Hello,

We build 51.2 V storage packs from 16 prismatic cells and need a flexible insulated busbar to join each cell to the next. Rigid links lever the terminals when the cells swell. We need 100,000 a year and aim to pay no more than $2.50 each.

Each terminal is a flat aluminium block, 18 mm along the busbar and 30 mm across, standing 2.7 mm above the cell lid. It has two M6 holes 16 mm apart across the busbar. From cell to cell the holes are 72 mm apart, give or take 2 mm. We fit M6 screws with 14 mm conical washers (DIN 6796) and tighten them to 4.5 N m.

The busbar carries 250 A DC continuously in still air at 60 °C, and 7 kA for one second if the pack is shorted. Between screw centres we allow 25 micro-ohms at 20 °C. In service the terminals spread by up to 1 mm and come back, 5,000 times over ten years indoors. The pull on a terminal must stay under 200 N. One terminal may also tilt 5 degrees against the other.

Sense wires cross the middle, and tools get dropped there. At least the middle 30 mm must be insulated all round, for 60 V DC, with something that does not keep burning. The joints must not corrode or rise in resistance with age.

Please stay within 100 x 40 mm in plan, 8 mm above the terminals and 60 g. Nothing may touch the cell lids.

The maker will be a general electrical-hardware firm. It has machining, moulding, presswork, wire and tube work, joining and finishing in house, and the usual suppliers of metal stock, plastics, cable, braid, coatings and fasteners.

Regards,
Pack engineering

---

## What the cells ask of the link

Three demands pull against each other.

- **Conduct.** With about 74.5 mm of copper path between screw centres, 25 µΩ needs 1.72×10⁻⁵ Ω·mm × 74.5 / 25×10⁻⁶ = 51 mm² of copper.
- **Survive a short.** Copper heated from 105 to 250 °C takes about 135 A/mm² for one second, so 7 kA needs 52 mm².
- **Give way.** 1 mm of spread, 5,000 times, at under 200 N.

The screws add a fourth. At 4.5 N m each pulls about 4.5 / (0.2 × 0.006) = 3,750 N, and the pads must bear that.

## Stiff enough to clamp, soft enough to flex

| Option, at the brief's limits | Result |
|---|---|
| Solid copper bar, 40 x 1.3 mm, arched | Simple, but 13 times as thick as a 0.1 mm foil. In the arch chosen below it strains about 2.7 % at 1 mm of spread, too much for 5,000 cycles |
| Copper braid, about half filled, 32 x 3.2 mm | Fits and flexes well, but needs a ferrule pressed on each end: two more pieces and two more contacts to pay for |
| Aluminium foils, 40 x 2.1 mm | Fits and is lighter, but every foil's oxide must be broken to weld the pads, and soft aluminium creeps under the screws |
| Copper foils, welded at the pads and loose between | Solid where clamped, soft where bent, no end fittings. **Chosen** |

## How many foils, and how thick

The pack is twenty layers of 0.1 mm, 32 mm wide: 64 mm². That gives 20 µΩ. If all the current entered at the slots' centre line, the narrowed pads would raise it to about 21.3 µΩ. On that stricter count seventeen layers give 25.0 µΩ, with nothing left for foil tolerance. Twenty leave 15 %. Twenty-five would bring the link to about 63 g, over the limit.

A foil's strain is half its thickness times the change in curvature. At 1 mm of spread that is 0.05 × 0.042 = 0.21 %. The pull is estimated at 100 N. Ten foils of 0.2 mm would double the strain and, while elastic, quadruple the pull to about 400 N. Forty of 0.05 mm would be softer still, but mean twice as many coils to buy and feed.

## An arch that clears the lid

An arch hanging down has only 2.7 mm to the lid. With 0.5 mm of insulation that leaves 2.2 mm of drop and about 1.1 mm of spare length, nearly all used by 1 mm of spread. So the arch goes up.

It rises 3.8 mm, with a radius of 4.5 mm under the crown and 2.5 mm on top of each foot. Its path is 17.2 mm over a 14.7 mm span, so 2.5 mm is spare. For every layer the crown and foot radii add up to the same 9 mm, so all the foils unroll to one length and can be cut as one blank.

The welds run 31 mm in from each end and stop 6.7 mm short of the arch. The loose span is 28 mm.

## Pads that fit the screws

- **Slots.** Each is 6.5 x 8.5 mm. An M6 screw can move 1.25 mm either way, so two pads take 72 ± 2.5 mm.
- **Outline.** The washers reach 15 mm from the centre line, so 32 mm of width leaves 1 mm beside them. At the longest pitch the slots accept, they reach 44.25 mm from mid-length; the bar ends at 45 mm.
- **Bearing.** A 14 mm washer over the chamfered slot covers about 99 mm²: 3,750 / 99 = 38 MPa on average, though a conical one presses hardest at its rim. A 12 mm washer would give about 65 MPa, near the yield of annealed copper.
- **Contact.** Bare copper on aluminium invites corrosion. Nickel separates them and hardly tarnishes indoors. Only the two outer layers need it, so only two coils are plated.

## Insulation that stays on a moving arch

A moulded cover would need a tool and room to move. Heat-shrink tube follows the arch, and the arch keeps it from sliding, so it needs no glue. It is 0.5 mm thick and 41 mm long at the edges. Each end draws back 3 mm between the edges, which leaves 35 mm in the middle. It covers the ends of both welds and stays over 7 mm from the washers.

## Pieces and how they are made

| Piece | Count | Material | Process |
|---|---|---|---|
| Core foils | 18 | Annealed copper ETP, 0.1 mm | Cut and arched as one stack |
| Bottom and top facings | 1 each | The same copper, nickel-plated on the coil | In the same stack |
| Sleeve | 1 | Cross-linked, flame-retardant LDPE tube | Bought by the reel, cut and shrunk |

At 100,000 a year, handling twenty loose foils per link would swamp the price. Twenty coils therefore run together into one multi-slide, which pierces pilot holes, cuts the stack and arches it. This asks for one width, one thickness and one blank. The pilot holes lie in metal that the slots later remove.

The pads are diffusion welded at 800 °C and 10 kN, or 10,000 / (31 × 32) = 10 MPa. No filler is needed, but the pads must be flat and open from both sides.

Slots, ends and corners are milled after welding, in one clamping, so all twenty layers share one clean wall. Milling is slower than punching, a cost accepted for edges without roll-over in the soft pads. The corners have a 1.5 mm radius, and the slots a 0.2 mm deep chamfer on top.

The coils, their plating and the tube are bought in. Screws and washers belong to the pack.

## Order of assembly

1. Degrease the strips and feed them together: bottom facing, 18 foils, top facing.
2. Pierce, cut and arch the stack.
3. Weld both pads on a jig.
4. Mill and deburr, then brush without wearing through the nickel.
5. Slide the tube over one pad and the arch, centre it and shrink it.
6. Measure resistance; pull samples.

The tube goes on last because it would not survive the welding.

## Check against the brief

| Target | Verdict |
|---|---|
| Hole pitch 72 ± 2 mm, M6, 14 mm washers | Met: ± 2.5 mm; washers 2 mm apart |
| 25 µΩ | Met by the busbar itself: 20 µΩ, or about 21.3 on the stricter count; the bolted joints come on top |
| 250 A in still air at 60 °C | To be tested. With 5 µΩ per joint, 250² × 37 µΩ = 2.3 W; over 53 cm² at 10 W/m²K that adds 43 K, so about 103 °C under a 125 °C sleeve, with the pads uncovered. A closed cover that stopped all cooling from their bare tops, 17 cm², would make it 250² × 38 µΩ / (10 × 0.0036) = 66 K, or 126 °C |
| 7 kA for 1 s | To be tested. The arch takes 135 × 64 = 8.6 kA; beside the slots there are 38 mm², which carry only part of the current but take only 135 × 38 = 5.1 kA. That part must be calculated before the test |
| 1 mm spread under 200 N | To be tested; estimate 100 N |
| 5,000 cycles | To be tested, at 0.21 % strain |
| 5° tilt | To be tested. Bent evenly over the loose length, like a hinge across the busbar, the foils gain only 0.05 × 0.087 / 30.5 = 0.014 % strain; twist is not worked out, and must be before release |
| Middle 30 mm insulated, 60 V DC | Met: 35 mm at the shortest; tube rated 600 V |
| Does not keep burning | To be tested on the bought tube |
| Joints stable for ten years | To be tested; the milled edges and slot walls are bare copper |
| 100 x 40 mm, 8 mm high | Met with the terminals level: 90 x 33 mm, 6.3 mm above them. How far a 5° tilt lifts the crown is still to be calculated and tested |
| Clear of the lids | Met with the terminals level: the sleeve hangs 0.5 mm below the pads, leaving 2.2 mm. Not shown at 5° tilt: about the terminal's centre it dips the weld's inner end by 22 × 0.087 = 1.9 mm, leaving about 0.3 mm over a lid that stays level. The loose foils' further dip must be worked out before release, then tested |
| 60 g | Met: 51 g |
| $2.50, at 100,000 a year | Neither is shown: the bought coils and tube must be priced, and the welding and milling times set, before release. One pass for all layers, two plated coils and no end fittings serve it |

Weak spots, accepted unless said to be open:

- The arch runs at 250 / 64 = 3.9 A/mm², high for a busbar; cooled by air alone, it is estimated to reach about 103 °C.
- Nothing stops the travel until the arch pulls straight at about 2.5 mm, so the pack's end plates must. This stays open until the pack's builders confirm that they do.
- The soft pads depend on the 14 mm washers.
- The sleeve is not watertight.

Missed: guarding the bolted pads. Outside the sleeve they are bare and live, and a tool dropped across two links could short cells and burn someone. The pack must have a vented insulating cover over them before release, and the heat test must be run with it in place. A 4 mm hexagon head on a 1.5 mm washer and the 2 mm pad already stands 7.5 mm above the terminal, which leaves 0.5 mm under the 8 mm limit. The pack's builders must therefore say how much higher the cover may stand and what it can be fixed to; its vents must then be sized to keep the sleeve below 125 °C. The model does not have this cover yet.

design.py (build123d, millimetres) builds the pieces and their assembly, and ends with product, the parts list, where each made piece names the folder of its shop programs. Its other words: joins: how the copies of a body hold; flexible: thin and springy; order: each copy with the way it comes from, and how far; show: about six seconds of the product at work; stands: false if it is held, hung or bolted down; mounted: what a wall, door or bench holds; set: formed after fitting; part_of: the larger machine; limbs: a latch, tab or flap that bends as part of its piece; yearly: how many are made in a year; spec: the ratings, loads, sizes and flows of such a product; tools: tool points with their payload.

FILE: design.py
"""Flexible insulated cell busbar: a pack of foils, welded solid at the pads and loose in the arch, under a shrunk sleeve."""
from itertools import pairwise
from math import acos, degrees, radians, sin, tan

from build123d import *


LENGTH = 90
WIDTH = 32
CORNER_R = 1.5
FOIL = 0.1  # annealed copper, core and facings alike
COPPER_FOILS = 18  # between the two nickel-plated facings
TOP_LAYER = COPPER_FOILS + 1
PACK = (COPPER_FOILS + 2) * FOIL
PAD_LENGTH = 31  # welded solid to 3.5 under the sleeve at mid width and 6.5 at the edges

# Slots, cut through the welded pads
CELL_PITCH = 72
SCREW_PITCH = 16  # two-hole M6 cell terminal; takes the 14 mm DIN 6796 washers that the soft pads need at 4.5 N m
SLOT_LENGTH = 8.5
SLOT_WIDTH = 6.5  # M6, ISO 273 fine (6.4 H12)
RIM_DEPTH = 0.2
RIM_TAPER = 60
RIM_WIDTH = RIM_DEPTH * tan(radians(RIM_TAPER))

RISE = 3.8  # leaves 2.5 of spare length
CROWN_R = 4.5  # under the pack
FOOT_R = 2.5  # on top of the pack
TRAVEL = 1.5  # one pad away from the other; cells swell by 0.3 to 0.8
FLEX_ANGLE = 6  # one pad against the other, either way

# Sleeve, as shrunk
SLEEVE_LENGTH = 41
SLEEVE_WALL = 0.5
SLEEVE_WIDTH = WIDTH + 2 * SLEEVE_WALL
SLEEVE_BOW = 3  # each end draws back this far between the edges
BOW_R = SLEEVE_WIDTH**2 / (8 * SLEEVE_BOW) + SLEEVE_BOW / 2
SLEEVE_HUG = 1  # it lies close this far in from each edge, and bridges the hollows in between
OVER_FEET = {"foot_r": 10}
UNDER_CROWN = {"crown_r": 5.5, "rise": 3.3}

PAD_Z = SLEEVE_WALL  # contact faces above the lowest point; cell terminals stand about 2.7 above their lids


def arch_line(z, length, rise=RISE, crown_r=CROWN_R, foot_r=FOOT_R):
    """The side view of the face that lies z above the pads' underside."""
    centres = crown_r + PACK + foot_r
    flank = acos(1 - rise / centres)
    with BuildLine() as path:
        flat = Line((-length / 2, z), (-centres * sin(flank), z))
        foot = JernArc(flat @ 1, flat % 1, foot_r + PACK - z, degrees(flank))
        mirror(about=Plane.YZ)
        JernArc(foot @ 1, foot % 1, crown_r + z, -2 * degrees(flank))
    return path.line


def arch_section(low, high, length, bridged=False):
    """The side view of all that lies between two such faces."""
    under, over = (UNDER_CROWN, OVER_FEET) if bridged else ({}, {})
    with BuildSketch() as section:
        with BuildLine():
            add([arch_line(low, length, **under), arch_line(high, length, **over)])
            for x in (-length / 2, length / 2):
                Line((x, low), (x, high))
        make_face()
    return section.sketch


def make_foil(layer):
    """One layer of the pack, counted from the bottom. All are the same strip, and are arched together."""
    with BuildPart() as foil:
        with BuildSketch(Plane.XZ):
            add(arch_section(layer * FOIL, (layer + 1) * FOIL, LENGTH))
        extrude(amount=WIDTH / 2, both=True)
        fillet(foil.edges().filter_by(Axis.Z), CORNER_R)
        with BuildSketch():
            with GridLocations(CELL_PITCH, SCREW_PITCH, 2, 2):
                SlotOverall(SLOT_LENGTH, SLOT_WIDTH)
        extrude(amount=PACK, mode=Mode.SUBTRACT)
        with BuildSketch(Plane.XY.offset(PACK)):
            with GridLocations(CELL_PITCH, SCREW_PITCH, 2, 2):
                SlotOverall(SLOT_LENGTH + 2 * RIM_WIDTH, SLOT_WIDTH + 2 * RIM_WIDTH)
        extrude(amount=-RIM_DEPTH, taper=RIM_TAPER, mode=Mode.SUBTRACT)
    return foil.part


# Both facings are nickel-plated copper, and carry their share of the current on under the sleeve
def make_bottom_facing():
    return make_foil(0)


def make_top_facing():
    return make_foil(TOP_LAYER)


def sleeve_body(wall, length):
    """The sleeve's bore, grown by wall."""
    with BuildPart() as body:
        for side in (-1, 0, 1):
            with BuildSketch(Plane.XZ.offset(side * (WIDTH / 2 - SLEEVE_HUG))):
                add(arch_section(-wall, PACK + wall, length, bridged=side == 0))
        loft()
        for side in body.faces().filter_by(Axis.Y):
            extrude(side, amount=SLEEVE_HUG + wall)
    return body.part


def make_sleeve():
    """Heat-shrink tube: it grips by its shrinkage, and the arch keeps it from sliding."""
    with BuildPart() as sleeve:
        add(sleeve_body(SLEEVE_WALL, SLEEVE_LENGTH))
        fillet(sleeve.faces().filter_by(Axis.Y).edges().filter_by(Axis.Z, reverse=True), SLEEVE_WALL)
        add(sleeve_body(0, LENGTH), mode=Mode.SUBTRACT)
        with BuildSketch():
            with GridLocations(SLEEVE_LENGTH + 2 * (BOW_R - SLEEVE_BOW), 0, 2, 1):
                Circle(BOW_R)
        extrude(amount=2 * PACK, both=True, mode=Mode.SUBTRACT)
    return sleeve.part


if __name__ == "__main__":
    place = Location((0, 0, PAD_Z))
    assembly = Compound(children=[
        place * make_bottom_facing(),  # Bottom facing-1
        place * make_foil(1),  # Copper foil 01-1
        place * make_foil(2),  # Copper foil 02-1
        place * make_foil(3),  # Copper foil 03-1
        place * make_foil(4),  # Copper foil 04-1
        place * make_foil(5),  # Copper foil 05-1
        place * make_foil(6),  # Copper foil 06-1
        place * make_foil(7),  # Copper foil 07-1
        place * make_foil(8),  # Copper foil 08-1
        place * make_foil(9),  # Copper foil 09-1
        place * make_foil(10),  # Copper foil 10-1
        place * make_foil(11),  # Copper foil 11-1
        place * make_foil(12),  # Copper foil 12-1
        place * make_foil(13),  # Copper foil 13-1
        place * make_foil(14),  # Copper foil 14-1
        place * make_foil(15),  # Copper foil 15-1
        place * make_foil(16),  # Copper foil 16-1
        place * make_foil(17),  # Copper foil 17-1
        place * make_foil(18),  # Copper foil 18-1
        place * make_top_facing(),  # Top facing-1
        place * make_sleeve(),  # Sleeve-1
    ])

# The foils are annealed and are no springs: the cells move the pads both ways
copper = {f"Copper foil {n:02}": {"folder": f"copper_foil_{n:02}", "material": "copper ETP", "finish": "copper", "flexible": True}
          for n in range(1, TOP_LAYER)}
plated = {"material": "copper ETP", "finish": "brushed nickel", "flexible": True}
foils = [f"{name}-1" for name in ("Bottom facing", *copper, "Top facing")]
flexing = {f"{copy[:-2].lower()} flex": copy for copy in (*foils, "Sleeve-1")}

product = {
    "name": "Flexible insulated cell busbar",
    "yearly": 100000,
    "part_of": "battery pack",
    "stands": False,
    "mounted": ["Bottom facing-1"],
    "pieces": {
        "Bottom facing": {"folder": "bottom_facing", **plated},
        **copper,
        "Top facing": {"folder": "top_facing", **plated},
        "Sleeve": {"folder": "sleeve", "material": "LDPE", "finish": "#ee8a42 plastic", "flexible": True, "set": True},
    },
    # Solid-state diffusion welds through the whole pack, only in the two zones under "welds"; the foils stay loose between
    "joins": [[lower, upper, "weld"] for lower, upper in pairwise(foils)],
    "limbs": [{"name": name, "of": copy, "box": [[0, -WIDTH, -PACK], [LENGTH, WIDTH, RISE + 2 * PACK]],
               "at": [0, 0, RISE + PACK / 2], "axis": [0, -1, 0], "range": [-FLEX_ANGLE, FLEX_ANGLE]}
              for name, copy in flexing.items()],
    # The twenty strips meet flat in the feed rolls and leave the forming machine as one arched stack; no foil is handled alone
    "order": [
        {"group": "stack", "steps": [{"put": foils[:1]}, *[{"put": [foil], "from": [0, 0, 1], "travel": 15} for foil in foils[1:]]]},
        {"put": ["@stack"]},
        {"put": ["Sleeve-1"], "from": [1, 0, 0], "travel": 70},  # the soft, unshrunk tube opens and follows the arch
    ],
    "show": [{"move": dict.fromkeys(flexing, angle), "seconds": 2} for angle in (FLEX_ANGLE, -FLEX_ANGLE, 0)],
    "spec": {
        "size": [LENGTH, SLEEVE_WIDTH, round(PAD_Z + RISE + PACK + SLEEVE_WALL, 1)],
        "grams": 51,
        "volts": 51.2, "amps": 300, "hz": 0, "ka": 8, "cooling": "AN", "ip": 0,
        "watts_lost": 3.3,
        "celsius": [-30, 60],
        "travel_mm": TRAVEL,
        "welds": [{"kind": "diffusion", "x": [side * (LENGTH / 2 - PAD_LENGTH), side * LENGTH / 2], "celsius": 800, "kn": 10}
                  for side in (-1, 1)],
        "mates": [["Bottom facing-1", "lug M6", [slot.position.X, slot.position.Y, PAD_Z], [0, 0, 1]]
                  for slot in GridLocations(CELL_PITCH, SCREW_PITCH, 2, 2)],
        "swap": {"pull": [0, 0, 1], "grip": "Sleeve-1", "release": "four M6 terminal screws", "live": False, "tools": True},
    },
}
